## Background

Farm contractors and small workshops build their own crop-spraying drones. They choose rotor drives, battery, pump and flight electronics themselves, but can't easily make the airframe. We want to sell it from a catalogue: a folding spraying hexacopter frame with tank, landing gear and power wiring, ready for those parts.

## Goals

- Carry 20 L of liquid at a take-off mass of up to 44 kg.
- Weigh no more than 11 kg with an empty tank and wiring.
- Take 760 mm propellers with at least 100 mm between neighbouring tips.
- Fold by hand, without tools, to 1.35 × 0.6 × 0.9 m before drives are fitted, and stand on its own gear while folded.
- Let one person lift the tank out without tools. It mustn't leak when its hose is pulled off, nor go in the wrong way round. The filler must be at least 100 mm wide.
- Stand on a 15° slope with 20 L aboard without tipping.
- Sell for no more than 1,100 euros.

## Constraints

- Volume: 1,500 a year.
- Each drive weighs about 1 kg and clamps on a plain round end 40 mm across, with its motor axis 30 mm from the tip. Each end must bear 144 N upward, twice its share in hover.
- The battery measures 206 × 91 × 122 mm, weighs 60 N and gives 50.4 V when full. Hover draws about 130 A, and the peak is 274 A, or 45 A for each drive.
- The pump hose ends in an elbow with a rigid 12 mm stem.
- Users will sometimes fill the tank to the brim. The frame must bear 270 N there.
- It works outdoors at up to 40 °C, in sun, rain and spray chemicals, and is hosed down.

## Design

## What 44 kg asks of one arm

In hover each rotor lifts 44 × 9.81 / 6 = 72 N, so 144 N is the proof load. I put the tube ends on a circle of 990 mm radius. The motor axes then stand at least 957 mm apart, which leaves 197 mm between 760 mm propellers.

A side arm reaches 735 mm beyond its joint and loads it with 144 × 0.705 = 102 N m. The nose and tail arms, 433 mm long, give 58 N m. The side arms size the hinge.

## Folding long arms over a low frame

The arms lie 490 mm above the floor.

| Choice | Option | Result |
|---|---|---|
| Side arms | all fold straight down | 735 mm of arm under a 490 mm hinge: strikes the floor |
| | fold level along the body | hinges are 484 mm apart, so front and rear tubes collide |
| | **hinge axes tilted 17°** | front arms rise, rear arms drop; axes pass 145 mm apart at mid-body |
| Nose and tail arms | hinge at the plates' edges, 431 mm out at most | at least 559 mm of arm: strikes the floor |
| | **hinge on a fixed boom, 557 mm out** | tips hang 56 mm clear |
| Tank | all under the plates | 20 L on a 160 × 230 mm plan needs 543 mm; there is 465 mm |
| | **through a well in the frame** | shoulders above, narrow body below |

Clips on the front legs hold the folded rear arms. A fork on each front arm grips the rear arm below it.

## A hinge that a sleeve can pass over

A stub on the body carries a tongue, and the arm's root is slotted to fit it. A 6 mm shoulder screw is the pivot. Beyond the joint face the whole hinge stays inside 46 mm, so a lock sleeve with a 46.4 mm bore slides over it and screws onto an M50 × 1.5 thread. In use the sleeve and joint face carry the bending, not the pivot.

If the sleeve carried it alone, its thinnest wall (52 outside, 49 inside) would see 101 N m × 26 / 75,900 mm⁴ = 35 MPa. The stub's 40 × 37 mm shank is the weaker place. At the clamp ring nearer the joint, less four pip holes, it sees 107 N m × 20 / 25,800 mm⁴ = 83 MPa nominal, and about 250 MPa at a hole's edge; 7075-T6 yields near 480 MPa. Fatigue has yet to be worked out.

No joint has a motor. Friction washers are set to about 3.5 N m. Over 90° they absorb 3.5 × 1.57 = 5.5 J, while a 1 kg drive falling 0.4 m brings 3.9 J and the arm itself under 1 J. An unlocked end arm therefore doesn't slam while they keep 4.9 / 1.57 = 3.1 N m; that has to be tested wet.

The arm tubes are carbon. Aluminium of the same section would add 661 cm³ × (2.70 − 1.55) g/cm³ = 0.76 kg.

## Carrying the load round a hole

The tank's well cuts the body in two. Plates 2 mm thick lie above and below at each end, and two 45 × 25 × 1.5 mm box rails tie the halves together. With all the weight at the middle, the proof load bends the pair by 144 × 0.96 + 288 × 0.483 = 277 N m, or 58 MPa in each rail at the guide's screw holes.

Each side arm's clamp passes 144 × 0.774 / 0.047 = 2.4 kN into its two plates, in opposite directions. A 10 mm spigot on each clamp half stands in its plate and takes this shear, so bolt friction needn't.

Carbon plates would be lighter but can't be bent, and they cost more. The price aim decides for aluminium. It also decides for die-cast clamps: 12 halves in each frame make 18,000 a year from one tool.

## A tank that drops in and shuts itself

The tank rests on six foam strips: 270 N / 7,850 mm² = 0.03 MPa. The grooves in its sides are 9 and 20 mm deep, so a reversed tank stops on the right guide. The left guide is a sprung latch, which a finger frees.

The neck is 110.6 mm wide inside. The tank holds about 7 L above its line, as room for foam; with that filled too, it would take off at about 44 + 7 = 51 kg. So a tube, 105 mm wide inside, is welded into the neck. It ends at the line and traps the air above it. The hose's stem lifts a poppet by 5 mm, and a spring shuts it when the stem leaves. The spring gives 0.94 N/mm × 15.5 mm = 15 N shut.

## Battery and leads

The pack slides in from the tail onto a flat floor. Two straps hold it down, and two knobs stop it from sliding sideways. Their pads stand 211 mm apart when open.

The plug is rated at 180 A lasting and 300 A peak. Two 6 AWG leads run through the left rail to a board with six 60 A outlets. Close to the plug, under the bay's roof, the plus lead passes a 300 A fuse, which carries the 274 A peak and blows only on a dead short. At 130 A each lead gives off 130² × 0.0013 = 22 W/m, so the rail ducts are glass-filled PBT. Each arm holds a power pair and a throttle lead, with slack for folding. The pump hose plugs in under the tank.

## Standing up

The skids are 480 mm apart and 576 mm long. With the centre of mass as high as 550 mm, the frame tips sideways at atan(240 / 550) = 23°. The skids end 258 mm aft, and the battery shifts the centre by about 60 × 156 / 432 = 22 mm that way, so backward it is 23° too.

## Materials and processes

| Pieces | Material | Process, and what it asks |
|---|---|---|
| Body plates | 6061-T6 | laser, some bent; 5 mm inner radius |
| Bay sheets, bulkhead, accessory panel | 5052-H32 | laser, most bent; 2 mm inner radius |
| Rails, stiffeners | 6063-T6 | sawn, drilled |
| Rail ducts | PBT-GF30 | sawn |
| Arm clamps, leg sockets | A380 | die-cast; draft |
| Stubs, roots | 7075-T6 | turned, milled |
| Lock sleeves | 6061-T6 | turned from tube |
| Pivot bushes | stainless steel | sintered, ground |
| Arms, booms, gear tubes | carbon fibre | bought cut |
| Tees, clips, collars, plug holder | PA6-GF30 | moulded |
| Forks, tank guide; latch | PA6; acetal | moulded |
| Canopy, nose tray | ASA | moulded |
| Tank; feet; outlet boss; filler tube | HDPE | blown; moulded; turned; sawn from pipe |
| Filler cap | PP | moulded, thread turned |
| Valve body, poppet; strainer | acetal | turned; moulded |
| Valve spring | stainless 304 | coiled |
| Seals, pads; foot sleeves | foam | die-cut; moulded |
| Nose boot | EPDM | cut from hose |
| Decks; board | phenolic laminate; FR4 | laser; etched |

Screws, O-rings, plugs, the fuse, knobs, straps and disc springs are bought.

## Building and servicing

The rails and battery bay are built on the bench. Side stubs and booms are bedded in epoxy in the lower clamp halves; the upper halves and plates close over them and are bolted through. Gear, wiring, arms, canopy and tank follow. Undoing one sleeve and one pivot screw frees an arm, once its leads are unplugged.

## Check against the brief

- 20 L: met at the fill line. 44 kg: stresses in flight as above; landing to be tested.
- Mass: to be tested. The pieces add up to about 9.9 kg and the wiring to about 1.0 kg. The specified 10.9 kg is only just under 11 kg, so a finished frame must be weighed.
- Propeller gap: met, 197 mm.
- Folded size: met, 1,224 × 510 × 781 mm, standing on its skids.
- Folding without tools: met; hand forces to be tested.
- Tank: tool-free removal, one-way fit and filler width met, at 105 mm inside the tube; leakage to be tested.
- Slope: met, 23°.
- 144 N on each arm end: sleeve, stub and rails bear it by calculation, at 35, 83 and 58 MPa against yields of about 240, 480 and 170 MPa; tubes, bonds, clamps and plates to be proof-tested.
- Battery, hose and drive fit: met, with 211 mm for the 206 mm pack, a 12 mm cartridge for the stem and plain 40 mm tube ends.
- Current: met by the ratings of connectors and fuse, with 130 A of 180, 274 A of 300 and 45 A of 60; board and lead temperatures to be tested. The board still needs an outlet for pump and flight electronics.
- Brimful tank: each rail bears 135 N × 288 mm / 4 = 9.7 N m, or 4 MPa; the pads' creep and the latch's hold to be tested.
- Weather and chemicals: to be tested.
- Price: not costed; quotes must settle it before release. Bent aluminium plates, die-cast clamps and one stub for all four side arms serve it.

Still open:

- The main path has a fuse, and a blown one drops the aircraft. Without it a short could start a fire, though, and a dead short would drop the aircraft anyway. The fuse's curve at 40 °C must be checked against the 274 A peak, and the client asked whether a single path will do.
- The filler tube itself can still be filled above the line. It holds 87 cm² × 13.2 cm = 1.15 L there, and the trapped air gives way by nearly 0.1 L. Filled to the brim, the aircraft would take off at about 44 + 1.2 = 45 kg, over the 44 kg allowed. The tube must end lower, or the client allow more; how much really goes in has to be tested.
- Foam that covers the tube's mouth during filling traps the air too, and climbs the tube before 20 L are in. A foaming mix must therefore be filled slowly; how well that works has to be tested. If 20 L don't go in, the tube's mouth must change.
- A drive that reaches more than 56 mm past a nose or tail tube end touches the floor when folded. So does a hanging blade, 380 − 30 = 350 mm past it: the catalogue must limit the reach and have blades turned level.

design.py (build123d, millimetres) builds the pieces and their assembly, and ends with product, the parts list, where each made piece names the folder of its shop programs. Its other words: bodies: what moves as one, the first standing still; joins: how the copies of a body hold; joints: a tree, each at 0 in the pose drawn; after: joints that move first; holds_by: the pair that keeps a setting, or hand, or load; stops: copies that meet at the end of a range; followers: pushed along until they touch; springs: their two ends; cables: drawn only; order: each copy with the way it comes from, and how far; show: about six seconds of the product at work; comes_out: pulls right out; in_place: wound, tied or threaded where it sits; limbs: a latch, tab or flap that bends as part of its piece; carries: the load of its use; yearly: how many are made in a year; spec: the ratings, loads, sizes and flows of such a product; turn: leaves its place by turning; lead: screwed in along its way. Part 1 of 4:

FILE: design.py
"""Folding six-arm sprayer frame with its 20 L tank. The nose points to -X, the left side to -Y."""

import math
from functools import cache

from build123d import *


# Arms
ARM_Z = 490
TIP_RADIUS = 990
TUBE_D, TUBE_BORE = 40, 37
END_HINGE_X = 557
SIDE_HINGE_X, SIDE_HINGE_Y = 242, 168
SIDE_SWEEP, SIDE_ROLL = 20, 17
SIDE_ARM, END_ARM = 735, TIP_RADIUS - END_HINGE_X
SIDE_FOLD, END_FOLD = 110, 90
NOSE_BOOM_END, TAIL_BOOM_END = 355, 195

# Hinge: Z runs out along the arm from the joint face, X is the way it folds
KNUCKLE_D, PILOT_D, PILOT_LEAD = 46, 46.3, 0.3  # the sleeve centres on the stub's pilot, and passes a root that stands up to 0.25 off it
PIVOT_X, PIVOT_Z, PIVOT_D = 14, 13.5, 6
TONGUE_Y, TONGUE_W, TONGUE_R, SLOT_W, EYE_LEAD = -1, 10, 7.5, 10.6, 0.3  # off centre, which leaves room for bush and springs in the near cheek
PIVOT_THREAD, SHOULDER_L, SHOULDER_THREAD = 5, 20, 7.5  # low-head shoulder screw; its shoulder enters the far cheek and is tightened onto it with 3.5 N m
BRAKE_D, BRAKE_T, BRAKE_SEAT = 12, 1, 12.1  # a friction washer on each flank of the tongue: 3.5 N m, which stops a dropped end arm with its drive
BUSH_D, BUSH_L, BUSH_KEY, BUSH_KEYWAY, BUSH_KEY_AT, BUSH_KEY_ANGLE = 12.04, 2.2, 4.85, 5, 7, 135  # the screw's bearing in the near cheek; its key keeps the brake's drag off the head
DISC_BORE, DISC_STACK = 6.2, 3.8  # two opposed packs of three disc springs, 4.3 high when free and 3.6 when flat, which the seated screw sets to 1.6 kN
TONGUE_FAR, TONGUE_NEAR = TONGUE_Y - TONGUE_W / 2, TONGUE_Y + TONGUE_W / 2
BRAKE_FLOOR, BUSH_Y = TONGUE_FAR - BRAKE_T, TONGUE_NEAR + BRAKE_T
HEAD_Y = BUSH_Y + BUSH_L + DISC_STACK
SHOULDER_Y = HEAD_Y - SHOULDER_L
SLOT_FLOOR, SLOT_BACK = TONGUE_R + 0.1, 16  # from the pivot; folded, the floor lies flat on the tongue's flank and is the stop
ROOT_L, ROOT_SEAT, ROOT_RELIEF, ROOT_PIN_Z = 61, 27, 3.6, 45
BOND_D, PIN_D, PIN_HOLE, TUBE_PIN_HOLE, PIN_L = TUBE_D + 0.3, 5, 5.1, 5.3, 45  # tube and pin are bedded in epoxy, and a ring round the fitting centres the pin until it sets
WINDOW_X, WINDOW_R, WINDOW_CORNER = 4, 17.5, 5.5  # way for the leads
LOCK_D, LOCK_PITCH = 50, 1.5  # M50 x 1.5, which passes over the seal
PILOT_L, LOCK_END, STUB_NECK, STUB_SHOULDER = 14, 27, 45, 33
SEAL, SEAL_Z, SEAL_W, SEAL_ROOT = (42, 2), -6, 2.65, 42.9  # seal and wiper are greased and squeezed by 13 %: a sleeve slides with 15 N and turns with 0.7 N m
STUB_FACE, SHANK_END, SHANK_BORE = 5, 106, 37
END_STUB_L, END_STUB_SEAT, END_STUB_PIN_Z = 62, 14, -45
SLEEVE_COLLAR, SLEEVE_D, SLEEVE_SMALL, SLEEVE_BORE, SLEEVE_LIP_D = 55, 52, 50, PILOT_D + 0.1, 40.7
SLEEVE_START, SLEEVE_COLLAR_END, SLEEVE_STEP, SLEEVE_END = -25, -6, 35, 67
SLEEVE_THREAD, SLEEVE_RELIEF, SEAL_RAMP = 13, 3, 1.2
CHAMBER_D, CHAMBER_FROM, CHAMBER_TO = 49, 4, 31  # between the sleeve's two lands
WIPER, WIPER_Z, WIPER_W, WIPER_ROOT = (39.5, 1.5), 64, 2, 42.6  # O-ring in the lip, which keeps spray out and the sleeve where it is left
SLEEVE_TRAVEL, SLEEVE_TO_FORK, SLEEVE_PARK = 66, 174.3, 255
STOP_D, STOP_L = 42, 10  # shrunk on each rear arm, it parks the sleeve between the seats of fork and clip
BOOT_FROM, BOOT_L, BOOT_BORE = 432, 60, 39
LEAD_IN, TUBE_CHAMFER = 0.5, 0.3

# Body
RAIL_H, RAIL_W, RAIL_WALL, RAIL_HALF, RAIL_Y = 45, 25, 1.5, 199, 138.5
PLATE_T, PLATE_R, BEND_R = 2, 5, 2  # inner bend radii of the hard body plates and of the softer sheet
RAIL_LO, RAIL_HI = ARM_Z - RAIL_H / 2, ARM_Z + RAIL_H / 2
BODY_LO, BODY_HI, BODY_Y = RAIL_LO - PLATE_T, RAIL_HI + PLATE_T, RAIL_Y + RAIL_W / 2
NOSE_PLATE_X, PLATE_END_X, TAIL_PLATE_X = -431, 86, 272
WELL_X, APRON_W, APRON_L, WINDOW_ROUND = 92, 250, 10, 15  # the well clears a full tank, whose flat faces swell by 10 mm
CLAMP_W, CLAMP_SPAN, CLAMP_POST, CLAMP_WALL, CLAMP_SHELL, CLAMP_PITCH = 10.5, 50, 10.5, 3, 1.8, 60  # the halves meet on their posts, metal to metal
CLAMP_BORE = TUBE_D + 0.15  # room for the paint and for the epoxy in which stub or boom is bedded
SPIGOT_D, SPIGOT_H, SPIGOT_HOLE = 10, 1.8, 10.2  # keys each half into its plate against the 2.4 kN of shear from the arm's moment
PIP_D, PIP_H, PIP_HOLE = 4, 2, 4.2  # keys the stub or boom in its clamp
SIDE_CLAMP, NOSE_CLAMP, TAIL_CLAMP = -69, -395, 235
CLAMP_RINGS = (-CLAMP_PITCH / 2, CLAMP_PITCH / 2)
RAIL_BOLT_Y = RAIL_Y + 5.5  # off centre, which leaves a lane of 13 mm for the duct
SPACER_D, SPACER_L = 7, RAIL_H - 2 * RAIL_WALL - 0.1  # the spacers stand between the rail's walls, which the bolts clamp to the plates; they are cut to suit each lot of rail
RAIL_PINS, RAIL_PIN_D, RAIL_PIN_L = (-140, 175), 6, 50  # a spring pin through both plates at each end of a rail takes the shear that friction doesn't
RAIL_WINDOWS, RAIL_WINDOW_D = (-128, 160), 36
DUCT_W, DUCT_H, DUCT_WALL, DUCT_R, DUCT_GAP = 12.5, 26, 1, 1.5, 22  # it carries the leads from grommet to grommet, clear of rivet nuts and spacers, and passes their plugs
DUCT_XS, RAIL_LANE = (RAIL_WINDOWS[0] + DUCT_GAP, RAIL_WINDOWS[1] - DUCT_GAP), RAIL_Y - RAIL_W / 2 + RAIL_WALL + DUCT_W / 2
FRONT_WINDOW = (-156, -112, -112, 112)  # under the tank
M3_CLEAR, M4_CLEAR, TAPPING_PILOT, PILOT_DEPTH = 3.4, 4.5, 2.4, 10
CLINCH_HOLE, HANGER_NUT_HOLE, STUD_HOLE = 4.2, 5.4, 3  # for self-clinching M3 nuts and standoffs, M4 nuts and M3 studs
NOSE_TAB_Y, NOSE_TAB_W, NOSE_TAB_L, NOSE_SCREW_Z = 40, 16, 14, 480
HATCH_X, HATCH_L, HATCH_W, HATCH_RIM, HATCH_GRID, THIN_T = -265, 120, 110, 12, 20, 1.5
PAD_X, PAD_Y, PAD_L, PAD_W, PAD_H = 105, 75, 80, 12, 8  # strips of firm foam carry the tank close round the walls of its lower body, 3 mm above the bolts' heads
RAIL_PAD_Y, RAIL_PAD_L, RAIL_PAD_H = 129, 2 * PLATE_END_X - 4, PAD_H + PLATE_T  # those on the rails, between the plates
GUIDE_L, GUIDE_H, GUIDE_T, GUIDE_HOLES, GUIDE_RIDGE, GUIDE_PLAY = 56, 44, 3, [(-21, -17), (21, 17)], 26, 2
LATCH_W, LATCH_T, LATCH_GAP, LATCH_ROOT, LATCH_LEAN, LATCH_TAB, LATCH_TAB_T = 16, 3, 1.5, 18, 20, 8, 2.4  # a strut that holds the tank down with up to 350 N
LATCH_CATCH, LATCH_PLAY, LATCH_SWING = 8, 2.5, 10  # a finger pulls it clear with 10 N
RIVET_NUT = {3: (5, 5.8, 8.5), 6: (9, 10, 14.5)}  # by thread: shank, small countersunk head and length

# Landing gear
GEAR_D, GEAR_BORE, FITTING_D, SLIT = 20, 18, 26, 2.2
GEAR_SEAT, COLLAR_SEAT, SEAT_LEAD = GEAR_D + 0.1, TUBE_D + 0.1, 0.8  # bores of the slit clamps before their screws are tight, and the chamfer at their mouths
LEG_XS, SPLAY, SKID_Y, SKID_L = (-174, 114), 14, 240, 576
FOOT_D, FOOT_BORE, FOOT_L, PLUG_HEAD, PLUG_L = 30, 19, 130, 2, 12
SKID_Z, SKID_X = FOOT_D / 2, sum(LEG_XS) / 2
LEG_REACH = (BODY_LO - SKID_Z) / math.cos(math.radians(SPLAY))
LEG_START, LEG_L, CROSSBAR_AT = 12, 445, 182
SOCKET_L, SOCKET_D, SOCKET_FLANGE, SOCKET_BOLT, SOCKET_SCREWS = 36, 25, 5, 17, (19, 30)  # the clamp screws are tightened to 0.6 N m
SOCKET_BORE, SOCKET_LUG, HEAD_POCKET, NUT_TRAP = GEAR_D + 0.06, 11, 6.2, 5.7  # the lugs are webbed into the barrel, with pockets for the screws' heads and traps for their nuts
GUSSET_X, GUSSET_T, GUSSET_H, SOCKET_BLEND = 3, 3, 14, 2  # from barrel to flange, fore and aft
LUG_W, LUG_OUT, LUG_R, LEG_STOP_D = 10, 16.5, 4.5, 17
SKID_TEE_L, SKID_TEE_W, SKID_TEE_SCREW = 44, 28, 25
CROSS_TEE_H, CROSS_TEE_L, CROSS_TEE_SEAT, CROSS_TEE_PIN, CROSS_TEE_SCREW, CROSS_TEE_BOSS, CROSS_TEE_GAP, CROSS_TEE_BORE = 32, 48, 14, 32, 8, 14.5, 1, 19.98
RAIL_BOLTS = (LEG_XS[0] - SOCKET_BOLT, LEG_XS[0] + SOCKET_BOLT, -100, LEG_XS[1] - SOCKET_BOLT, LEG_XS[1] + SOCKET_BOLT, 190)
CLIP_W, CLIP_COLLAR, CLIP_WALL, CLIP_WRAP, CLIP_TIP, CLIP_AIM = 12, 22, 4.5, 28, 5, 21  # an arm snaps out at about 35 N
CLIP_RIBS = (4, 9.5)  # opposite the mouth, so that both jaws bend alike
COLLAR_AT, COLLAR_L, COLLAR_D, COLLAR_LUG, COLLAR_SCREW = 323, 36, 46, 27, 9
FORK_X, FORK_Z, FORK_T, FORK_GAP, FORK_BAR, FORK_WALL, FORK_WRAP, FORK_EYE, FORK_RUNGS, FORK_SWEEP = 30, 8, 14, 30, 4, 2.5, 19, 4.2, (22, 52), 12
DRAFT, LEAST_DRAFT, SHUT_OFF, GATE_FLAT = 1, 0.6, 3, 0.6

# Canopy sections: x, height of the crown, (y, z) of the roof's edge, the ledge's inner edge and the shoulder, y at the rim, rise of the spine
CANOPY = [(-450, 564, (33, 559), (47, 553), (61, 547), 66, 0),
          (-410, 588, (54, 583), (68, 565), (81, 547), 86, 0),
          (-370, 613, (72, 604), (87, 576), (102, 549), 106, 0),
          (-330, 634, (87, 623), (99, 592), (122, 565), 127, 0),
          (-290, 653, (96, 640), (108, 610), (135, 586), 143, 0),
          (-250, 670, (104, 654), (116, 626), (143, 602), 152, 0),
          (-210, 684, (110, 667), (122, 639), (148, 615), 155.5, 0),
          (-170, 696, (115, 679), (125, 652), (150, 628), 156.5, 4),
          (-130, 706, (119, 690), (127, 663), (151, 640), 157, 6)]
SHELL_WALL, RIM_Z, SKIRT_Z, SEAM_Z, SPINE_Y = 2.2, 462, 466, 541, 46
NOSE_X, NOSE_LEAN, BROW = -443, 3, (-408, 590)
SEAM_FROM, SEAM_TO = -361, -290
LAP, LAP_FROM, LAP_GAP = 4, 524, 0.2  # above the cabin's floor the tray has a lip, which is bonded inside the canopy and seals the seam
CANOPY_REAR = [(-146, RIM_Z), (-164, 630), (-171, 720)]
SHIELD_AT, SHIELD_SLOPE, SHIELD_POINT, SHIELD_L, SHIELD_Y = (-272, 659), 23, 54, 50, 43
SHIELD_STEP, SHIELD_DIP, ARCH_R, NOSE_ARCH_R = 0.2, 2.2, 30, 24  # the badge's recess runs out at its rear edge, and dips by this angle toward its point
CANOPY_SCREW_X, CANOPY_SEAT_Y, TRAY_SCREW, BOSS_D = -166, 155.6, (-423, 40), 6.5

# Tank: its top is swept about a line under the tank's floor, set askew so that the sides close in toward the tail
TANK_WALL, TANK_EDGE, TANK_BLEND, TANK_AXIS, TANK_TAPER = 2.2, 6, 4, (17, 160), 3
TANK_ROOF = [(143, 330, 0), (143, 499, 12), (116, 521, 10), (106, 552, 14), (53, 565, 15), (42, 570, 15), (-25, 572, 0), (-25, 330, 0)]
TANK_SIDE = [(-145, 520, 14), (143, 520, 26), (146, 592, 9), (180, 600, 12), (193, 760, 12), (-171, 760, 12), (-161, 630, 40)]
PANEL_X, PANEL_FOOT, PANEL_R, PANEL_DEPTH = (-185, 92), 540, 466, 4
BELLY_X, BELLY_Y, BELLY_Z, BELLY_R, GROOVE_W = 80, 115, 199, 16, 36
LEFT_GROOVE, RIGHT_GROOVE = (9, 25), (20, 15)  # depth and flank angle: turned round, the tank stops on the right guide as it enters
POCKET_Z, POCKET_W, POCKET_H, POCKET_DEPTH, POCKET_SLOPE, POCKET_ROUND = 455, 22, 12, 11, 8, 2.5  # for the latch, in the left groove
MARK_Z, MARK_L, MARK_W, MARK_H = 633, 80, 2, 0.5  # the fill line on the tail face, at 20 L; the 7 L above it are room for foam that forms after filling
HANDLE = [(-162, 685, 0), (58, 685, 0), (50, 720, 60), (8, 782, 34), (-120, 778, 36)]
HANDLE_EYE = [(-135, 690, 0), (10, 690, 0), (-14, 761, 16), (-104, 758, 18)]
HANDLE_TOP_W, HANDLE_FOOT_W, HANDLE_EDGE = 30, 50, 8
NECK_AT, NECK_LEAN, NECK_D, NECK_BASE, NECK_STEP, NECK_L = (123, 764), 8, 115, 115.6, 19, 80  # 110 mm filler
FILL_TUBE_WALL, FILL_TUBE_SINK = 2.7, 3  # 110 mm pipe, welded into the neck a little below its rim, which traps the air above the fill line
NECK_PITCH, NECK_TURNS, NECK_START, NECK_CREST, NECK_RIDGE, FLANK = 4, 2, -16.5, 118.6, 1.3, 15  # trapezoidal thread
CAP_BORE, CAP_ROOT, CAP_GROOVE, CAP_RELIEF, CAP_RELIEF_D, CAP_SKIRT, FLANK_LIFT = 116.2, 119.4, 1.6, 6, 119.8, 123, 0.2
SUMP_D, SUMP_Z, OUTLET_D, OUTLET_PITCH, OUTLET_Z = 110, 186, 36, 2, 175
OUTLET_BODY, OUTLET_FLANGE, OUTLET_FLANGE_T, OUTLET_SPIGOT, OUTLET_MOUTH, OUTLET_MOUTH_L = 46, 52, 2.5, 42, 36.4, 3.5
TANK_LIFT = 360
TANK_FOOT, TANK_FOOT_H, TANK_FOOT_INSET, TANK_FOOT_WALL = 38, 46, TANK_EDGE + 1, 2  # the whole rim is welded to the flat of the floor, and the feet stand 11 mm proud of the outlet
CAP_D, CAP_LOBE, CAP_H, CAP_WALL, CAP_DISH, CAP_DISH_DEPTH, CAP_THREAD = 132, 3, 24, 2.5, 80, 4, 18
GASKET_T, GASKET_FITTED, VENT_D = 2.5, 1.7, 4
CAP_GASKET = (CAP_BORE + 0.6, NECK_D - 11)  # larger than the cap's thread, which keeps it in
VALVE_D, VALVE_HEAD, VALVE_SEAT, VALVE_H, VALVE_PORT, VALVE_CONE = 48, 6, 19, 22.5, 12.1, 2.2
VALVE_Z = OUTLET_Z - VALVE_HEAD
VALVE_SEAL, VALVE_NECK, VALVE_NECK_L = (33, 2), 33.2, 3  # O-ring under the head
CARTRIDGE_D, CARTRIDGE_L = 18, 12  # seat of a push-in cartridge for the rigid 12 mm stem of the plug-in elbow on the pump's hose
CAGE_D, CAGE_FLANGE, CAGE_BORE, CAGE_ROOM, CAGE_WALL, CAGE_ROOF, CAGE_SEAT = 25, 28, 28.3, 22.5, 2.5, 3.5, 2  # its roof bears the spring and is the poppet's stop
CAGE_H, CAGE_SLOT, CAGE_SPLIT = CAGE_ROOM + CAGE_ROOF, 1.2, 1.6  # the slots between its legs are wider, as they close while it snaps in
CAGE_GROOVE, CAGE_LIP, CAGE_RAMP = 2.15, 26.7, 1  # the strainer's flange snaps 0.65 deep under a lip in the valve body
POPPET_D, POPPET_HEAD, POPPET_STEM, POPPET_GUIDE, POPPET_LIFT, POPPET_SEAL, POPPET_GROOVE = 18, 3, 5, 9, 5, (10.5, 2), 2.15
POPPET_NOSE, POPPET_NOSE_D, POPPET_SLOT, POPPET_SLOT_DEPTH = 8, 11.6, 6, 4.8  # the elbow's stem lifts it to its stop by its two prongs
SPRING_D, SPRING_WIRE, SPRING_COILS, SPRING_FREE = 12, 1, 7, 35  # 15 N shut, which seats the poppet's soft O-ring, and 19 N open

# Battery bay, for a 12-cell 22 Ah pack of 206 x 91 x 122, which slides in from the tail and is strapped to the floor
PACK_W, PACK_H = 91, 122
STRAP_W, STRAP_T, STRAP_Y, STRAP_SLOT = 25, 1.5, 56, 4
BAY_X, BAY_L, BAY_Y, BAY_H, BAY_FLANGE = 156, 116, 113, 180, 18
BAY_HANGERS, BAY_SCREW_Y, BAY_FLOOR_SCREWS, BAY_POST_SCREWS = (-24, 10, 44), 103, (-32, 40), (25, 65, 95, 165)
BAY_POST, BAY_SILL, BAY_LIP = 24, 16, 8
STIFFENER_W, STIFFENER_T, STIFFENER_END = 12, 5, 6  # the screws at each wall's rear edge hold a bar that stiffens it against the knob's thrust
KNOB_AT, KNOB_D, KNOB_HUB, KNOB_TRAVEL = (148, 380), 32, 5, 6  # the knobs' pads close from 211 to 199 mm, and keep the pack from sliding sideways
KNOB_PAD, KNOB_PAD_T, CUSHION_T, PEG_D, PEG_BEAD, PEG_L = 40, 3, 3, 3, 3.7, 6
PLUG_AT, PLUG_SIZE, PLUG_POLES, PLUG_SCREW, PLUG_COVER = (176, 435), (20, 38, 14), 18, 23, 8  # QS10, with the cover that closes over its solder cups
HOLDER_SIZE = (32, 60, 16)
FUSE_AT, FUSE_SIZE, FUSE_POLES, FUSE_Z, FUSE_SCREW = (145, -12), (86, 34, 38), 54.5, 442, 36  # a covered block under the bay's roof, whose leads enter its left face

# Cabin
BOARD_X, BOARD_L, BOARD_W, BOARD_T, BOARD_R, STANDOFF_L = -243, 118, 124, 2, 5, 8
BOARD_Z = RAIL_HI + STANDOFF_L
PILLARS = [(x, y) for x in (-35, 47) for y in (-30, 30)]  # from the board's middle
PILLAR_LS, DECKS = (50, 30, 30), [(-345, 75), (-310, 70), (-288, 55)]  # front edge and half width of each deck
DECK_REAR = -186
ARM_OUTLETS, AUX_OUTLETS, OUTLET_Y, XT60_PITCH, POLE_HOLE, INLET_Y, INLET_HOLE = (-48, -32, -16), (8, 34), 50, 7.2, 4.5, 7, 5.5
GROMMETS, GROMMET_D = [(-283, -92), (-283, 92), (BOARD_X, 0)], 30
BAY_GROMMET = (168, -45)
WEEP_HOLES, WEEP_D = [(-385, 62), (-190, 132)], 3  # they drain the cabin's floor
BULKHEAD_X, BULKHEAD_T, BULKHEAD_GAP, BULKHEAD_SCREWS, BULKHEAD_FOOT = -178, 1, 3, (-110, 0, 110), 13
INLET_X, BULLET_D, BULLET_L = -197, 10, 20  # bullet plugs in the main leads, reached past the accessory panel
MAIN_LEAD, ARM_LEAD, THROTTLE_LEAD = 8.5, 4, 2.5  # 6 AWG and 12 AWG silicone wire, and a three-core signal lead


def tan(degrees):
    return math.tan(math.radians(degrees))


def polar(radius, degrees):
    return Vector(radius, 0).rotate(Axis.Z, degrees)


def outline(corners, inset=0.0):
    """A face through corners (x, y) or (x, y, radius), drawn in all round by inset."""
    points = [Vector(c[0], c[1]) for c in corners]
    hand = math.copysign(1, sum(a.cross(b).Z for a, b in zip(points, points[1:] + points[:1])))
    runs = []
    for k, corner in enumerate(corners):
        into, out = (points[k] - points[k - 1]).normalized(), (points[(k + 1) % len(points)] - points[k]).normalized()
        turn = math.atan2(into.cross(out).Z, into.dot(out))
        left = (into + out).normalized().rotate(Axis.Z, 90)
        at = points[k] + left * (hand * inset / math.cos(turn / 2))
        radius = corner[2] - hand * math.copysign(1, turn) * inset if len(corner) > 2 and corner[2] else 0
        back = max(radius, 0) * abs(math.tan(turn / 2))
        crown = at + left * (math.copysign(radius, turn) * (1 / math.cos(turn / 2) - 1))
        runs.append((at - into * back, crown, at + out * back) if back > 1e-6 else (at,))
    edges = []
    for run, following in zip(runs, runs[1:] + runs[:1]):
        if len(run) == 3:
            edges.append(Edge.make_three_point_arc(*run))
        if (run[-1] - following[0]).length > 1e-6:
            edges.append(Edge.make_line(run[-1], following[0]))
    face = Face(Wire(edges))
    return face if face.normal_at().Z > 0 else -face


def both_sides(half):
    """The corners of one side, followed by their mirror image across Y = 0."""
    return list(half) + [(c[0], -c[1], *c[2:]) for c in reversed(half) if c[1]]


def oblong(x0, x1, y0, y1, radius=0):
    return outline([(x0, y0, radius), (x1, y0, radius), (x1, y1, radius), (x0, y1, radius)])


def disc(diameter, x=0, y=0):
    return Pos(x, y) * Face(Wire.make_circle(diameter / 2))


def lathe(corners):
    """A half section of (radius, z) corners, standing in XZ for a revolve about Z."""
    return Plane.XZ * outline(corners)


def side_arm(end, side):
    """The hinge frame of a side arm: the front ones fold back and up, the rear ones forward and down."""
    sweep = math.radians(SIDE_SWEEP)
    out, level = Vector(end * math.sin(sweep), side * math.cos(sweep)), Vector(-end * math.cos(sweep), side * math.sin(sweep))
    return Plane((end * SIDE_HINGE_X, side * SIDE_HINGE_Y, ARM_Z), x_dir=level + Vector(0, 0, -end * tan(SIDE_ROLL)), z_dir=out)


ARM_NAMES = ["nose", "tail", "front left", "front right", "rear left", "rear right"]
ARMS = [Plane((end * END_HINGE_X, 0, ARM_Z), x_dir=(0, 0, -1), z_dir=(end, 0, 0)) for end in (-1, 1)] + [side_arm(end, side) for end in (-1, 1) for side in (-1, 1)]
LEGS = [Plane((x, side * SKID_Y, SKID_Z), x_dir=(0, side, tan(SPLAY)), z_dir=(0, -side * tan(SPLAY), 1)) for x in LEG_XS for side in (-1, 1)]
CLAMPS = ([Plane((x, 0, ARM_Z), x_dir=(0, 1, 0), z_dir=(0, 0, 1)) for x in (NOSE_CLAMP, TAIL_CLAMP)]
          + [Plane(arm.offset(SIDE_CLAMP).origin, x_dir=Vector(0, 0, 1).cross(arm.z_dir), z_dir=(0, 0, 1)) for arm in ARMS[2:]])
CLAMP_POSTS = [(way * CLAMP_SPAN / 2, y) for y in CLAMP_RINGS for way in (-1, 1)]
CLAMP_BOLTS = [clamp.from_local_coords(post) for clamp in CLAMPS for post in CLAMP_POSTS]


def folded(arm):
    """The frame of a side arm that is folded against the body."""
    return Plane(arm.location * Pos(PIVOT_X, 0, PIVOT_Z) * Rot(0, SIDE_FOLD, 0) * Pos(-PIVOT_X, 0, -PIVOT_Z))


def clip_frame(leg, arm):
    """Where a front leg passes closest to the folded rear arm: the clip's frame, its reach and the arm's skew in it."""
    way = leg.z_dir.cross(arm.z_dir).normalized()
    way *= math.copysign(1, way.dot(leg.x_dir))
    square = way.cross(arm.z_dir)
    frame = Plane(leg.origin + leg.z_dir * ((arm.origin - leg.origin).dot(square) / leg.z_dir.dot(square)), x_dir=way, z_dir=way.cross(leg.z_dir))
    return frame, (arm.origin - leg.origin).dot(way), abs(leg.z_dir.get_angle(arm.z_dir) - 90)


def collar_frame(front, rear):
    """The collar's frame on the open front arm, turned so that its fork meets the folded rear arm, and the fork's length."""
    pivot, target = folded(front).offset(COLLAR_AT + FORK_Z - FORK_SWEEP), folded(rear)
    meet = target.origin + target.z_dir * ((pivot.origin - target.origin).dot(pivot.z_dir) / target.z_dir.dot(pivot.z_dir))
    aim = pivot.to_local_coords(meet)
    return Plane(front.offset(COLLAR_AT).origin, x_dir=front.x_dir * aim.X + front.y_dir * aim.Y, z_dir=front.z_dir), aim.length - FORK_X


CLIPS, (CLIP_REACH, _), (CLIP_SKEW, _) = zip(*(clip_frame(LEGS[k], folded(ARMS[4 + k])) for k in (0, 1)))
COLLARS, (FORK_L, _) = zip(*(collar_frame(ARMS[2 + k], ARMS[4 + k]) for k in (0, 1)))

# Canopy and nose tray


def canopy_corners(k, wall):
    """One side of section k, from the crown down to the rim, drawn in by the wall."""
    def corners(row):
        _, crown, edge, ledge, shoulder, rim, spine = row
        roof = lambda y: crown - (crown - edge[1]) * (y / edge[0]) ** 2
        inner = min(SPINE_Y, edge[0] / 2.4)
        outer = inner * 1.22
        foot = (rim + (rim - shoulder[0]) * 20 / (shoulder[1] - RIM_Z), RIM_Z - 20)
        return [Vector(p) for p in ((0, crown + spine), (inner, roof(inner) + spine), (outer, roof(outer)), edge, ledge, shoulder, foot)]

    before, after = CANOPY[max(k - 1, 0)], CANOPY[min(k + 1, len(CANOPY) - 1)]
    points, drawn = corners(CANOPY[k]), []
    for i, (p, a, b) in enumerate(zip(points, corners(before), corners(after))):
        out = (points[i + 1] - p if i + 1 < len(points) else p - points[i - 1]).normalized()
        into = (p - points[i - 1]).normalized() if i else Vector(out.X, -out.Y)
        normal = (into + out).normalized().rotate(Axis.Z, 90)
        square = normal.dot(out.rotate(Axis.Z, 90))
        slope = normal.dot(b - a) / (after[0] - before[0]) * square
        drawn.append(p - normal * (wall * math.hypot(1, slope) / square))
    return drawn[:-1] + [Vector(drawn[-1].X, points[-1].Y)]


def canopy_section(k, wall):
    half = canopy_corners(k, wall)
    points = [Vector(CANOPY[k][0], -p.X, p.Y) for p in half[:0:-1]] + [Vector(CANOPY[k][0], p.X, p.Y) for p in half]
    edges, last = [], points[0]
    for i in range(1, len(points) - 1):
        before, at, after = points[i - 1:i + 2]
        share = lambda other: 0.6 if i == len(half) - 1 else min(0.3, 4 / (other - at).length)
        start, end = at + (before - at) * share(before), at + (after - at) * share(after)
        edges += [Edge.make_line(last, start), Edge.make_bezier(start, at, end)]
        last = end
    return Face(Wire(edges + [Edge.make_line(last, points[-1]), Edge.make_line(points[-1], points[0])]))


@cache
def hood(wall=0):
    """The canopy's lofted form, carried down over the nose tray; with a wall, the room inside it."""
    nose = lambda z: NOSE_X + (z - RIM_Z) * tan(NOSE_LEAN)
    brow = (nose(SEAM_Z + 2), SEAM_Z + 2)
    side = [(nose(400), 400), (0, 400), (0, 800), (BROW[0] + (BROW[0] - brow[0]) * (800 - BROW[1]) / (BROW[1] - brow[1]), 800), (*brow, 6)]
    with BuildPart() as body:
        loft([canopy_section(k, wall) for k in range(len(CANOPY))])
        extrude(Plane.XZ * outline(side, wall), amount=200, both=True, mode=Mode.INTERSECT)
    return body.part


def seam_at(z, beyond=0):
    """A point on the sloping run of the seam between tray and canopy, or so far beyond it."""
    lean = (SEAM_TO - SEAM_FROM) / (SEAM_Z - RIM_Z)
    return SEAM_TO - lean * (z - RIM_Z) + beyond * math.hypot(1, lean), z


def nose_view(*rear):
    """A side view that runs from ahead of the nose to these corners."""
    return Plane.XZ * outline([(NOSE_X - 20, rear[0][1]), *rear, (NOSE_X - 20, rear[-1][1])])


SHIELD = Plane((SHIELD_AT[0], 0, SHIELD_AT[1]), x_dir=(1, 0, tan(SHIELD_SLOPE)), z_dir=(-tan(SHIELD_SLOPE), 0, 1))


@cache
def canopy_body(wall=0):
    """The canopy before its openings are cut; with a wall, the room inside it."""
    badge, rear_edge = both_sides([(-SHIELD_POINT, 0), (0, SHIELD_Y), (SHIELD_L, SHIELD_Y)]), Axis(SHIELD.from_local_coords((SHIELD_L, 0)), (0, 1, 0))
    with BuildPart() as shield:
        loft([SHIELD.offset(z) * outline(badge, -z - wall * math.sqrt(2)) for z in (-10, 6)], ruled=True)
        add(Pos(0, 0, -SHIELD_STEP) * hood(wall).rotate(rear_edge, -SHIELD_DIP), mode=Mode.SUBTRACT)
    with BuildPart() as body:
        add(hood(wall))
        add(shield.part, mode=Mode.SUBTRACT)
        keep = [(NOSE_X - 20, SKIRT_Z), (CANOPY_REAR[0][0], SKIRT_Z), *CANOPY_REAR[1:], (NOSE_X - 20, CANOPY_REAR[-1][1])]
        extrude(Plane.XZ * outline(keep), amount=200, both=True, mode=Mode.INTERSECT)
    return body.part


def arch(radius, depth):
    """An opening with a round top, open at the foot, whose sides flare for the mould."""
    flare = 3
    spring = polar(radius, flare)
    foot = spring.X + (depth + spring.Y) * tan(flare)
    a, b = Vector(-spring.X, spring.Y), spring
    return Face(Wire([Edge.make_three_point_arc(b, (0, radius), a), *Wire.make_polygon([a, (-foot, -depth), (foot, -depth), b], close=False).edges()]))


@cache
def canopy_openings():
    """What is cut from the canopy's wall: the nose tray's place and an arch for each front arm."""
    with BuildPart() as cuts:
        extrude(nose_view(seam_at(RIM_Z), seam_at(SEAM_Z)), amount=200, both=True)
        for arm in ARMS[2:4]:
            across = Plane(arm.origin - arm.z_dir * 70, x_dir=Vector(0, 0, 1).cross(arm.z_dir), z_dir=arm.z_dir)
            extrude(across * arch(ARCH_R, 40), amount=80)
    return cuts.part


TRAY_TOP = SEAM_Z + LAP


@cache
def canopy_bosses():
    """Two bosses for the tray's screws, and two pads that bear on the rails."""
    with BuildPart() as bosses:
        for side in (-1, 1):
            at = Plane((TRAY_SCREW[0], side * TRAY_SCREW[1], TRAY_TOP))
            extrude(at * disc(BOSS_D - 0.5), amount=40, taper=-0.6)
            pad = oblong(CANOPY_SCREW_X - 6, CANOPY_SCREW_X + 6, side * BODY_Y, side * (BODY_Y + 12))
            extrude(Plane.XY.offset(ARM_Z - 8) * pad, amount=100)
        add(hood(SHELL_WALL / 2), mode=Mode.INTERSECT)
        for side in (-1, 1):
            extrude(Plane((TRAY_SCREW[0], side * TRAY_SCREW[1], TRAY_TOP)) * disc(TAPPING_PILOT), amount=PILOT_DEPTH, taper=LEAST_DRAFT, mode=Mode.SUBTRACT)
    return bosses.part


@cache
def make_canopy():
    with BuildPart() as canopy:
        add(canopy_body())
        add(canopy_body(SHELL_WALL), mode=Mode.SUBTRACT)
        add(canopy_openings(), mode=Mode.SUBTRACT)
        add(canopy_bosses())
        extrude(Plane.XZ * disc(M3_CLEAR, CANOPY_SCREW_X, ARM_Z), amount=BODY_Y + 10, both=True, mode=Mode.SUBTRACT)
    return canopy.part


@cache
def tray_body(wall=0):
    """The nose tray before its openings are cut; with a wall, the room inside it."""
    step = [seam_at(LAP_FROM), seam_at(LAP_FROM, -wall)] if wall else []
    with BuildPart() as lip:
        extrude(nose_view(seam_at(LAP_FROM), seam_at(LAP_FROM + 2 * LAP, LAP), seam_at(TRAY_TOP - wall, LAP)), amount=200, both=True)
        add(hood(SHELL_WALL + LAP_GAP + wall), mode=Mode.INTERSECT)
    with BuildPart() as body:
        extrude(nose_view(seam_at(RIM_Z), *step, seam_at(SEAM_Z - wall, -wall)), amount=200, both=True)
        add(hood(wall), mode=Mode.INTERSECT)
        add(lip.part)
    return body.part


@cache
def tray_openings():
    with BuildPart() as cuts:
        extrude(Plane.YZ.offset(NOSE_X - 10) * Pos(0, ARM_Z) * arch(NOSE_ARCH_R, 40), amount=20)
        for side in (-1, 1):
            extrude(Plane((TRAY_SCREW[0], side * TRAY_SCREW[1], TRAY_TOP - 5)) * disc(M3_CLEAR), amount=10)
    return cuts.part


NOSE_SEATS = [Plane((NOSE_X + (NOSE_SCREW_Z - RIM_Z) * tan(NOSE_LEAN), y, NOSE_SCREW_Z), x_dir=(0, 1, 0), z_dir=(-1, 0, tan(NOSE_LEAN))) for y in (-NOSE_TAB_Y, NOSE_TAB_Y)]


@cache
def make_nose_tray():
    with BuildPart() as tray:
        add(tray_body())
        add(tray_body(SHELL_WALL), mode=Mode.SUBTRACT)
        add(tray_openings(), mode=Mode.SUBTRACT)
        for seat in NOSE_SEATS:
            extrude(seat * disc(M3_CLEAR), amount=4, both=True, mode=Mode.SUBTRACT)
    return tray.part


# Tank

NECK = Plane((NECK_AT[0], 0, NECK_AT[1]), x_dir=Vector(1, 0, 0).rotate(Axis.Y, NECK_LEAN), z_dir=Vector(0, 0, 1).rotate(Axis.Y, NECK_LEAN))


def creases(shape, least=10):
    """The edges along which two faces of a shape meet at an angle."""
    faces = {}
    for face in shape.faces():
        for edge in face.edges():
            faces.setdefault(edge, []).append(face)
    return [edge for edge, pair in faces.items() if len(pair) == 2 and pair[0].normal_at(edge @ 0.5).get_angle(pair[1].normal_at(edge @ 0.5)) > least]


def side_panel():
    """The sunken panel in the tank's flank, seen from the side about the roof's axis."""
    (x0, x1), foot = (x - TANK_AXIS[0] for x in PANEL_X), PANEL_FOOT - TANK_AXIS[1]
    with BuildSketch() as panel:
        Circle(PANEL_R)
        add(oblong(x0, x1, foot, PANEL_R + 10), mode=Mode.INTERSECT)
        fillet(panel.vertices(), 12)
    return panel.sketch.face()


def drafted(corners, wall, width):
    """A side view drawn out toward +Y with the mould's draft, from a little short of the middle."""
    over = 12
    with BuildPart() as block:
        loft([Plane.XZ.offset(-y) * outline(corners, wall + y * tan(DRAFT)) for y in (-over, width)], ruled=True)
    return block.part


@cache
def shoulders(wall):
    """The right half of the tank above the frame."""
    with BuildPart() as roof:
        revolve(Rot(0, -40, 0) * (Plane.YZ * outline(TANK_ROOF, wall)), Axis.Y, 80)
        flank, rim = TANK_ROOF[0][0] - wall, side_panel().outer_wire()
        grown = lambda by: Face(rim.offset_2d(by))
        loft([Plane.XZ.offset(depth - flank) * grown(wall * tan(22.5) - depth) for depth in (-1, PANEL_DEPTH)], ruled=True, mode=Mode.SUBTRACT)
        in_panel = lambda p: p.Z > PANEL_FOOT - TANK_AXIS[1] - 5 and Vector(p.X, p.Z).length < PANEL_R + 5
        at_depth = lambda depth: [e for e in creases(roof.part) if abs((e @ 0.5).Y - flank + depth) < 0.01 and e.bounding_box().max.X < PANEL_X[1] and in_panel(e @ 0.5)]
        fillet(at_depth(PANEL_DEPTH), TANK_BLEND + wall)
        fillet(at_depth(0), TANK_EDGE + 2 - wall)
    with BuildPart() as half:
        add(Pos(TANK_AXIS[0], 0, TANK_AXIS[1]) * Rot(0, 0, -TANK_TAPER) * roof.part)
        add(drafted(TANK_SIDE, wall, 170), mode=Mode.INTERSECT)
        fillet([e for e in creases(half.part) if (e @ 0.5).Y > -11], TANK_EDGE - wall)
    return half.part


def belly(wall, depth, flank):
    """The right half of the tank's lower body, with a guide groove."""
    front = [(-BELLY_X, -12, 0), (2 * DRAFT - BELLY_X, BELLY_Y, BELLY_R), (-GROOVE_W / 2, BELLY_Y, 7), (depth * tan(flank) - GROOVE_W / 2, BELLY_Y - depth, 5)]
    plan = front + [(-x, y, r) for x, y, r in reversed(front)]
    with BuildPart() as half:
        extrude(Plane.XY.offset(BELLY_Z - 10) * outline(plan, wall), amount=ARM_Z - BELLY_Z + 60)
        add(drafted([(-200, BELLY_Z), (200, BELLY_Z), (200, 700), (-200, 700)], wall, 170), mode=Mode.INTERSECT)
        fillet([e for e in creases(half.part) if e.bounding_box().max.Z < BELLY_Z + 10 and (e @ 0.5).Y > 0], TANK_EDGE - wall)
    return half.part


@cache
def handle(wall):
    """The right half of the handle, which is wider at its feet."""
    foot, top = HANDLE[2][1], HANDLE[3][1]
    lean = (HANDLE_FOOT_W - HANDLE_TOP_W) / 2 / (top - foot)
    width = lambda z: HANDLE_TOP_W / 2 + (top - z) * lean
    with BuildPart() as half:
        add(drafted(HANDLE, wall, 40))
        eye = [Plane.XZ.offset(-y) * outline(HANDLE_EYE, -wall - y * tan(2 * DRAFT)) for y in (-20, 50)]
        loft(eye, ruled=True, mode=Mode.SUBTRACT)
        extrude(Plane.YZ * outline([(-30, 696), (width(696), 696), (width(800), 800), (-30, 800)], wall), amount=200, both=True, mode=Mode.INTERSECT)
        fillet([e for e in creases(half.part) if e.bounding_box().min.Y > 5 and (e @ 0.5).Z > 696.1 + wall], HANDLE_EDGE - wall)
    return half.part


def coil(foot, tip, width, start, turns):
    """The filler's thread, or the groove that it runs in, as half turns: it is so wide at its tip diameter, and widens toward its foot."""
    section = outline(both_sides([(r, width / 2 + (tip / 2 - r) * tan(FLANK)) for r in (foot / 2 - 0.4, tip / 2)]))
    with BuildPart() as turn:
        sweep(Plane.XZ * section, Edge.make_helix(NECK_PITCH, NECK_PITCH / 2, tip / 2), is_frenet=True)
    return [Pos(0, 0, start + k * NECK_PITCH / 2) * Rot(0, 0, 90 + 180 * k) * turn.part for k in range(2 * turns)]


def neck_finish(wall):
    """The threaded top of the filler; with a wall, the room inside."""
    with BuildPart() as neck:
        extrude(Plane.XY.offset(-NECK_STEP - wall / 2) * disc(NECK_D - 2 * wall), amount=NECK_STEP + 1.5 * wall)
        if not wall:
            add(coil(NECK_D, NECK_CREST, NECK_RIDGE, NECK_START, NECK_TURNS))
    return neck.part


def latch_pocket(wall):
    """Its ledge, on which the latch stands, drains outward; its top slopes with the latch."""
    floor, out = POCKET_DEPTH + LEFT_GROOVE[0] - BELLY_Y, POCKET_DEPTH + 7
    flare = out * tan(POCKET_SLOPE)
    side = [(floor, POCKET_Z), (floor, POCKET_Z + POCKET_H), (floor - out, POCKET_Z + POCKET_H + out / tan(LATCH_LEAN + 10)), (floor - out, POCKET_Z - flare)]
    plan = [(-POCKET_W / 2, floor), (POCKET_W / 2, floor), (POCKET_W / 2 + flare, floor - out), (-POCKET_W / 2 - flare, floor - out)]
    with BuildPart() as pocket:
        extrude(Plane.YZ * outline(side, -wall), amount=POCKET_W, both=True)
        extrude(outline(plan, -wall), amount=2 * ARM_Z, dir=(0, 0, 1), mode=Mode.INTERSECT)
        fillet([e for e in pocket.edges() if e.center().Y > floor - out + 1], POCKET_ROUND + wall)
    return pocket.part


def tank_half(wall, groove):
    """Drawn on the right."""
    over = 6
    with BuildPart() as tank:
        add([shoulders(wall), belly(wall, *groove), handle(wall)])
        extrude(NECK.offset(-NECK_STEP - wall / 2) * Rot(0, 0, -90) * disc(NECK_BASE - 2 * wall), amount=NECK_STEP - NECK_L)
        split(bisect_by=Plane.XZ.offset(over), keep=Keep.BOTTOM)
        below_rim = lambda p: NECK.to_local_coords(p).Z < -NECK_STEP - 2
        fillet([e for e in creases(tank.part) if e.bounding_box().max.Y > 1 - over and below_rim(e @ 0.5)], TANK_BLEND + wall)
        if not wall:
            add(drafted(TANK_SIDE, -MARK_H, MARK_L / 2) & Solid.extrude(Plane.XZ * oblong(0, 200, MARK_Z - MARK_W / 2, MARK_Z + MARK_W / 2), (0, MARK_L / 2, 0)))
        split(bisect_by=Plane.XZ, keep=Keep.BOTTOM)
    return tank.part


@cache
def tank_body(wall=0):
    """The tank as the mould closes round it; with a wall, the room inside."""
    sump = [(-9, SUMP_Z), (OUTLET_FLANGE / 2 + 3, SUMP_Z, 8), (SUMP_D / 2 + 12, BELLY_Z + 5), (SUMP_D / 2 + 12, BELLY_Z + 20), (-9, BELLY_Z + 20)]
    with BuildPart() as tank:
        add(tank_half(wall, LEFT_GROOVE))
        mirror(about=Plane.XZ, mode=Mode.REPLACE)
        add(latch_pocket(wall), mode=Mode.SUBTRACT)
        add(tank_half(wall, RIGHT_GROOVE))
        revolve(Plane.XZ * (outline(sump, wall) & oblong(0, 200, 0, 400)), Axis.Z)
        add(NECK * neck_finish(wall))
    return tank.part


@cache
def make_tank():
    with BuildPart() as tank:
        add(tank_body())
        add(tank_body(TANK_WALL), mode=Mode.SUBTRACT)
        extrude(Plane.XY.offset(SUMP_Z - 1) * disc(OUTLET_SPIGOT), amount=TANK_WALL + 2, mode=Mode.SUBTRACT)
    return tank.part


TANK_FEET = [Pos(0, 0, BELLY_Z) * Rot(y * DRAFT, 0, 0) * Pos(x * (BELLY_X - 2 * DRAFT - TANK_FOOT_INSET - TANK_FOOT / 2), y * (BELLY_Y - TANK_FOOT_INSET - TANK_FOOT / 2)) * Rot(0, 0, turn)
             for x, y, turn in ((1, 1, 0), (-1, 1, 90), (-1, -1, 180), (1, -1, 270))]


def foot_plan(inset):
    h = TANK_FOOT / 2
    return outline([(h, h, BELLY_R - TANK_FOOT_INSET), (-h, h, 5), (-h, -h, 5), (h, -h, 5)], inset)


def foot_room():
    """The inside of a foot, with the hole that vents and drains it."""
    with BuildPart() as room:
        extrude(foot_plan(TANK_FOOT_WALL), amount=TANK_FOOT_H - TANK_FOOT_WALL, dir=(0, 0, -1), taper=DRAFT)
        extrude(disc(WEEP_D), amount=-TANK_FOOT_H)
    return room.part


@cache
def make_tank_foot():
    with BuildPart() as foot:
        extrude(foot_plan(0), amount=TANK_FOOT_H, dir=(0, 0, -1), taper=DRAFT)
        add(foot_room(), mode=Mode.SUBTRACT)
    return foot.part


def cap_rim(inset):
    """The cap's outline, with six finger lobes."""
    low, high, edges = CAP_D / 2 - inset, CAP_D / 2 + CAP_LOBE - inset, []
    for a in range(0, 360, 60):
        edges += [Edge.make_three_point_arc(polar(high, a - 13), polar(high, a), polar(high, a + 13)), Edge.make_line(polar(high, a + 13), polar(low, a + 17)),
                  Edge.make_three_point_arc(polar(low, a + 17), polar(low, a + 30), polar(low, a + 43)), Edge.make_line(polar(low, a + 43), polar(high, a + 47))]
    return Face(Wire(edges))


CAP_FOOT, CAP_TOP = GASKET_FITTED + CAP_WALL - CAP_H, GASKET_FITTED + CAP_WALL
CAP_FLOOR = GASKET_FITTED - CAP_DISH_DEPTH
CAP_RELIEF_Z = CAP_FLOOR - 0.3


def cap_vents():
    """The seat of the umbrella valve, and an air hole on each side of it."""
    return [Solid.extrude(Pos(0, 0, CAP_FLOOR) * hole, (0, 0, CAP_WALL)) for hole in (disc(VENT_D), disc(2, -4.5), disc(2, 4.5))]


@cache
def cap_blank():
    """The cap as it leaves the mould; its origin lies in the rim of the tank's neck."""
    lean, dish, bore, skirt = CAP_H * tan(DRAFT), CAP_DISH / 2, CAP_BORE / 2, CAP_SKIRT / 2
    with BuildPart() as cap:
        loft([Pos(0, 0, CAP_FOOT) * cap_rim(0), Pos(0, 0, CAP_TOP - 1.5) * cap_rim(lean), Pos(0, 0, CAP_TOP) * cap_rim(lean + 1.5)], ruled=True)
        loft([Pos(0, 0, CAP_FOOT) * cap_rim(CAP_WALL - lean), Pos(0, 0, GASKET_FITTED) * cap_rim(CAP_WALL)], ruled=True, mode=Mode.SUBTRACT)
        revolve(lathe([(bore - 0.3, GASKET_FITTED), (bore - 0.1, -CAP_THREAD), (skirt - 0.2, -CAP_THREAD), (skirt, GASKET_FITTED)]), Axis.Z)
        revolve(lathe([(0, GASKET_FITTED), (0, CAP_FLOOR), (dish - 2, CAP_FLOOR, 2), (dish + 2, GASKET_FITTED)]), Axis.Z)
        revolve(lathe([(0, CAP_TOP), (0, CAP_FLOOR + CAP_WALL), (dish - 3.5, CAP_FLOOR + CAP_WALL, 1), (dish + 0.5, CAP_TOP)]), Axis.Z, mode=Mode.SUBTRACT)
        add(cap_vents(), mode=Mode.SUBTRACT)
    return cap.part


CAP_GROOVE_START = NECK_START - NECK_PITCH + FLANK_LIFT

@cache
def make_filler_cap():
    bore, relief, run_out = CAP_BORE / 2, CAP_RELIEF_D / 2, CAP_RELIEF_Z - CAP_RELIEF
    with BuildPart() as cap:
        add(cap_blank())
        revolve(lathe([(bore - 1, CAP_RELIEF_Z), (bore - 1, CAP_FOOT), (bore, CAP_FOOT), (bore, run_out), (relief, run_out), (relief, CAP_RELIEF_Z)]), Axis.Z, mode=Mode.SUBTRACT)
        add(coil(CAP_BORE, CAP_ROOT, CAP_GROOVE, CAP_GROOVE_START, NECK_TURNS + 2), mode=Mode.SUBTRACT)
    return cap.part


def ring(outside, bore, height):
    with BuildPart() as part:
        extrude(disc(outside), amount=height)
        extrude(disc(bore), amount=height, mode=Mode.SUBTRACT)
    return part.part


def turned(corners):
    with BuildPart() as part:
        revolve(lathe(corners), Axis.Z)
    return part.part


@cache
def make_cap_gasket():
    return ring(*CAP_GASKET, GASKET_T)


FILL_TUBE_D = NECK_D - 2 * TANK_WALL
FILL_TUBE_BORE = FILL_TUBE_D - 2 * FILL_TUBE_WALL
FILL_TUBE_END = (NECK_AT[1] - MARK_Z) / math.cos(math.radians(NECK_LEAN)) + FILL_TUBE_BORE / 2 * tan(NECK_LEAN)  # below the neck's rim; the higher side of its mouth lies at the fill line


@cache
def make_filler_tube():
    """Its origin lies in its lower end."""
    return ring(FILL_TUBE_D, FILL_TUBE_BORE, FILL_TUBE_END - FILL_TUBE_SINK)


OUTLET_L = SUMP_Z - OUTLET_Z
POPPET_COLLAR, POPPET_END = CAGE_ROOM - POPPET_LIFT, CAGE_ROOM + 3
SPRING_L = CAGE_ROOM - POPPET_HEAD


@cache
def make_outlet_boss():
    """Spin-welded into the tank's sump; its origin lies in its lower face."""
    r, mouth, body, rim, spigot = (d / 2 for d in (OUTLET_D, OUTLET_MOUTH, OUTLET_BODY, OUTLET_FLANGE, OUTLET_SPIGOT))
    under, top = OUTLET_L - OUTLET_FLANGE_T, OUTLET_L + TANK_WALL
    return turned([(mouth + LEAD_IN, 0), (body, 0), (body, under), (rim, under), (rim, OUTLET_L), (spigot, OUTLET_L), (spigot, top - LEAD_IN), (spigot - LEAD_IN, top),
                   (r, top), (r, OUTLET_MOUTH_L), (mouth, OUTLET_MOUTH_L), (mouth, LEAD_IN)])


@cache
def make_valve_body():
    """Screwed into the boss by its knurled head; the knurl is left smooth here"""
    r, neck, thread, cage, lip, port, seat = (d / 2 for d in (VALVE_D, VALVE_NECK, OUTLET_D, CAGE_BORE, CAGE_LIP, VALVE_PORT, CARTRIDGE_D))
    outside = [(r - 1, 0), (r, 1), (r, VALVE_HEAD), (neck, VALVE_HEAD), (neck, VALVE_HEAD + VALVE_NECK_L), (thread, VALVE_HEAD + VALVE_NECK_L), (thread, VALVE_H - 1), (thread - 1, VALVE_H)]
    catch = [(cage, VALVE_H), (lip, VALVE_H - CAGE_RAMP), (lip, VALVE_SEAT + CAGE_GROOVE), (cage, VALVE_SEAT + CAGE_GROOVE), (cage, VALVE_SEAT)]
    inside = [(port + VALVE_CONE, VALVE_SEAT), (port, VALVE_SEAT - VALVE_CONE), (port, CARTRIDGE_L), (seat, CARTRIDGE_L), (seat, LEAD_IN), (seat + LEAD_IN, 0)]
    return turned(outside + catch + inside)


@cache
def make_poppet():
    """Its origin lies in the valve's seat."""
    stem, nose, groove, head, guide = (d / 2 for d in (POPPET_STEM, POPPET_NOSE_D, POPPET_SEAL[0], POPPET_D, POPPET_GUIDE))
    with BuildPart() as poppet:
        revolve(lathe([(0, -POPPET_NOSE), (nose, -POPPET_NOSE), (nose, -POPPET_GROOVE), (groove, -POPPET_GROOVE), (groove, 0), (head, 0), (head, POPPET_HEAD), (guide, POPPET_HEAD),
                       (guide, POPPET_COLLAR), (stem, POPPET_COLLAR), (stem, POPPET_END - LEAD_IN), (stem - LEAD_IN, POPPET_END), (0, POPPET_END)]), Axis.Z)
        extrude(Pos(0, 0, -POPPET_NOSE) * oblong(-head, head, -POPPET_SLOT / 2, POPPET_SLOT / 2), amount=POPPET_SLOT_DEPTH, mode=Mode.SUBTRACT)
    return poppet.part


def strainer_slots():
    """Every third slot runs on through the flange, and so parts the cage into four springy legs."""
    inner = Plane.YZ.offset(CAGE_D / 2 - CAGE_WALL - 2.5)
    slot = lambda w, foot: Solid.extrude(inner * outline([(-w / 2, foot), (w / 2, foot), (w / 2 + 0.35, CAGE_H + 1), (-w / 2 - 0.35, CAGE_H + 1)]), (8, 0, 0))
    return [Rot(0, 0, a) * (slot(CAGE_SPLIT, 0) if a % 90 == 45 else slot(CAGE_SLOT, CAGE_SEAT + 0.5)) for a in range(15, 360, 30)]


STRAINER_ROOM = [(0, 0), (CAGE_D / 2 - CAGE_WALL, 0), (CAGE_D / 2 - CAGE_WALL - 1.3, CAGE_ROOM), (0, CAGE_ROOM)]


@cache
def make_strainer():
    """Snapped into the valve body, it keeps spring and poppet in."""
    r, rim = CAGE_D / 2, CAGE_FLANGE / 2
    with BuildPart() as cage:
        revolve(lathe([(0, 0), (rim, 0), (rim, CAGE_SEAT), (r, CAGE_SEAT), (r - 1.3, CAGE_H), (0, CAGE_H)]), Axis.Z)
        split(bisect_by=Plane.YZ.offset(rim - GATE_FLAT), keep=Keep.BOTTOM)
        revolve(lathe(STRAINER_ROOM), Axis.Z, mode=Mode.SUBTRACT)
        add(strainer_slots(), mode=Mode.SUBTRACT)
        extrude(disc(POPPET_STEM + 0.3), amount=CAGE_H, mode=Mode.SUBTRACT)
    return cage.part


@cache
def make_valve_spring():
    return ring(SPRING_D, SPRING_D - 2 * SPRING_WIRE, SPRING_L)


LEFT_FLOOR, RIGHT_FLOOR = (RAIL_Y - RAIL_W / 2 - BELLY_Y + depth for depth, _ in (LEFT_GROOVE, RIGHT_GROOVE))  # from the rails


def guide_back():
    with BuildPart() as back:
        extrude(oblong(-GUIDE_L / 2, GUIDE_L / 2, -GUIDE_H / 2, GUIDE_H / 2, 5), amount=GUIDE_T, taper=2)
        extrude([disc(M3_CLEAR, *at) for at in GUIDE_HOLES], amount=GUIDE_T, mode=Mode.SUBTRACT)
    return back.part


def guide_ridge(wall):
    """With a wall, the room inside it."""
    half, top, reach = GUIDE_RIDGE / 2, GUIDE_H / 2 - 1, RIGHT_FLOOR - GUIDE_PLAY
    side = [(-top, -5), (top + 5 * tan(40), -5), (top - reach * tan(40), reach), (reach * tan(2) - top, reach)]
    plan = [(-half, -5), (half, -5), (half - reach * tan(5), reach + 1), (reach * tan(5) - half, reach + 1)]
    with BuildPart() as ridge:
        extrude(Plane.YZ * outline(side, wall), amount=half, both=True)
        extrude(Plane.XZ * outline(plan, wall), amount=GUIDE_H, both=True, mode=Mode.INTERSECT)
        fillet([e for e in ridge.edges() if e.bounding_box().size.Z > 1], 3.5 - wall)
        split(bisect_by=Plane.XY)
    return ridge.part


@cache
def make_tank_guide():
    """Its back lies on the right rail; the ridge has a ramp that leads the tank in."""
    with BuildPart() as guide:
        add([guide_back(), guide_ridge(0)])
        add(guide_ridge(2.5), mode=Mode.SUBTRACT)
    return guide.part


def latch_strip():
    """The side view of the latch's strut and finger tab as (y, z) corners: those of the face toward the rail, and those of the face toward the tank."""
    tip = Vector(POCKET_Z + LATCH_PLAY - ARM_Z, LEFT_FLOOR + LATCH_CATCH)
    thick, fall = LATCH_T / math.cos(math.radians(LATCH_LEAN)), tan(POCKET_SLOPE)
    rise = lambda y: tip.Y - (y - tip.X) * tan(LATCH_LEAN)
    knee, heel = tip.X + LATCH_TAB_T, tip.X - (tip.Y - LATCH_TAB_T) * fall
    back = [(LATCH_ROOT + 0.2, 0), (LATCH_ROOT, rise(LATCH_ROOT) - thick, 1.5), (knee, rise(knee) - thick, 1), (knee - (rise(knee) - thick) * fall, 0)]
    front = [(heel - LATCH_TAB, 0), (heel - LATCH_TAB + 0.1, LATCH_TAB_T, 1), (heel, LATCH_TAB_T, 1), (tip.X, tip.Y, 0.5), (GUIDE_H / 2 - 0.4, rise(GUIDE_H / 2 - 0.4), 1), (GUIDE_H / 2 - 0.2, 0)]
    return back, front


def tapered(corners, width):
    """A side view of (y, z) corners, drawn out to a width that narrows toward +Z, as the mould's halves shut on each other there."""
    with BuildPart() as part:
        extrude(Plane.YZ * outline(corners), amount=width, both=True)
        extrude(Plane.XZ * outline([(-width / 2, 0), (width / 2, 0), *((way * (width / 2 - 40 * tan(SHUT_OFF)), 40) for way in (1, -1))]), amount=60, both=True, mode=Mode.INTERSECT)
    return part.part


def latch_window():
    """The room behind the strut, in which it bends."""
    return tapered(latch_strip()[0], LATCH_W + 2 * LATCH_GAP)


@cache
def make_tank_latch():
    """The left guide. Between its two ribs a strut leans into the tank's pocket, and ends in a finger tab under the rail."""
    (back, front), top, reach = latch_strip(), GUIDE_H / 2, LEFT_FLOOR - GUIDE_PLAY
    foot = back[1][1]
    ribs = [(0.2 - top, 0), (top - 0.2, 0), (top - 0.4, foot), (LATCH_ROOT, foot), (LATCH_ROOT - (reach - foot) / tan(LATCH_LEAN), reach), (0.6 - top, reach, 2)]
    with BuildPart() as latch:
        add([guide_back(), tapered(ribs, GUIDE_RIDGE)])
        add(latch_window(), mode=Mode.SUBTRACT)
        add(tapered(back + front, LATCH_W))
    return latch.part


# Hinges


def across(x, z):
    """A plane through the piece's XZ at (x, z), looking along +Y."""
    return Plane((x, 0, z), x_dir=(1, 0, 0), z_dir=(0, 1, 0))


@cache
def lead_window():
    with BuildSketch() as window:
        Circle(WINDOW_R)
        add(oblong(-30, WINDOW_X, -30, 30), mode=Mode.INTERSECT)
        fillet(window.vertices().filter_by(lambda v: abs(v.X - WINDOW_X) < 0.01), WINDOW_CORNER)
    return window.sketch.face()


def stub_nose():
    """The outside of a stub from its joint face back to the neck behind the thread."""
    pilot, lock, groove = PILOT_D / 2, LOCK_D / 2, SEAL_ROOT / 2
    return [(0, 0), (pilot - PILOT_LEAD, 0), (pilot, -PILOT_LEAD), (pilot, SEAL_Z + SEAL_W / 2), (groove, SEAL_Z + SEAL_W / 2), (groove, SEAL_Z - SEAL_W / 2), (pilot, SEAL_Z - SEAL_W / 2),
            (pilot, -PILOT_L), (lock, pilot - lock - PILOT_L), (lock, -LOCK_END), (STUB_NECK / 2, -LOCK_END), (STUB_NECK / 2, -STUB_SHOULDER)]


@cache
def tongue():
    x0, x1, top = PIVOT_X - TONGUE_R, PIVOT_X + TONGUE_R, PIVOT_Z + TONGUE_R
    with BuildPart() as part:
        extrude(Plane.XZ.offset(-TONGUE_Y) * outline([(x0, 0), (x1, 0), (x1, top, TONGUE_R), (x0, top, TONGUE_R)]), amount=TONGUE_W / 2, both=True)
        with Locations(across(PIVOT_X, PIVOT_Z).offset(TONGUE_NEAR)):
            CounterSinkHole(PIVOT_D / 2, PIVOT_D / 2 + EYE_LEAD, counter_sink_angle=90)
    return part.part


SIDE_PIPS = [SIDE_CLAMP + y for y in CLAMP_RINGS]
PIP_ANGLES = (90 - SIDE_ROLL, 90 + SIDE_ROLL)  # one stub serves all four side arms
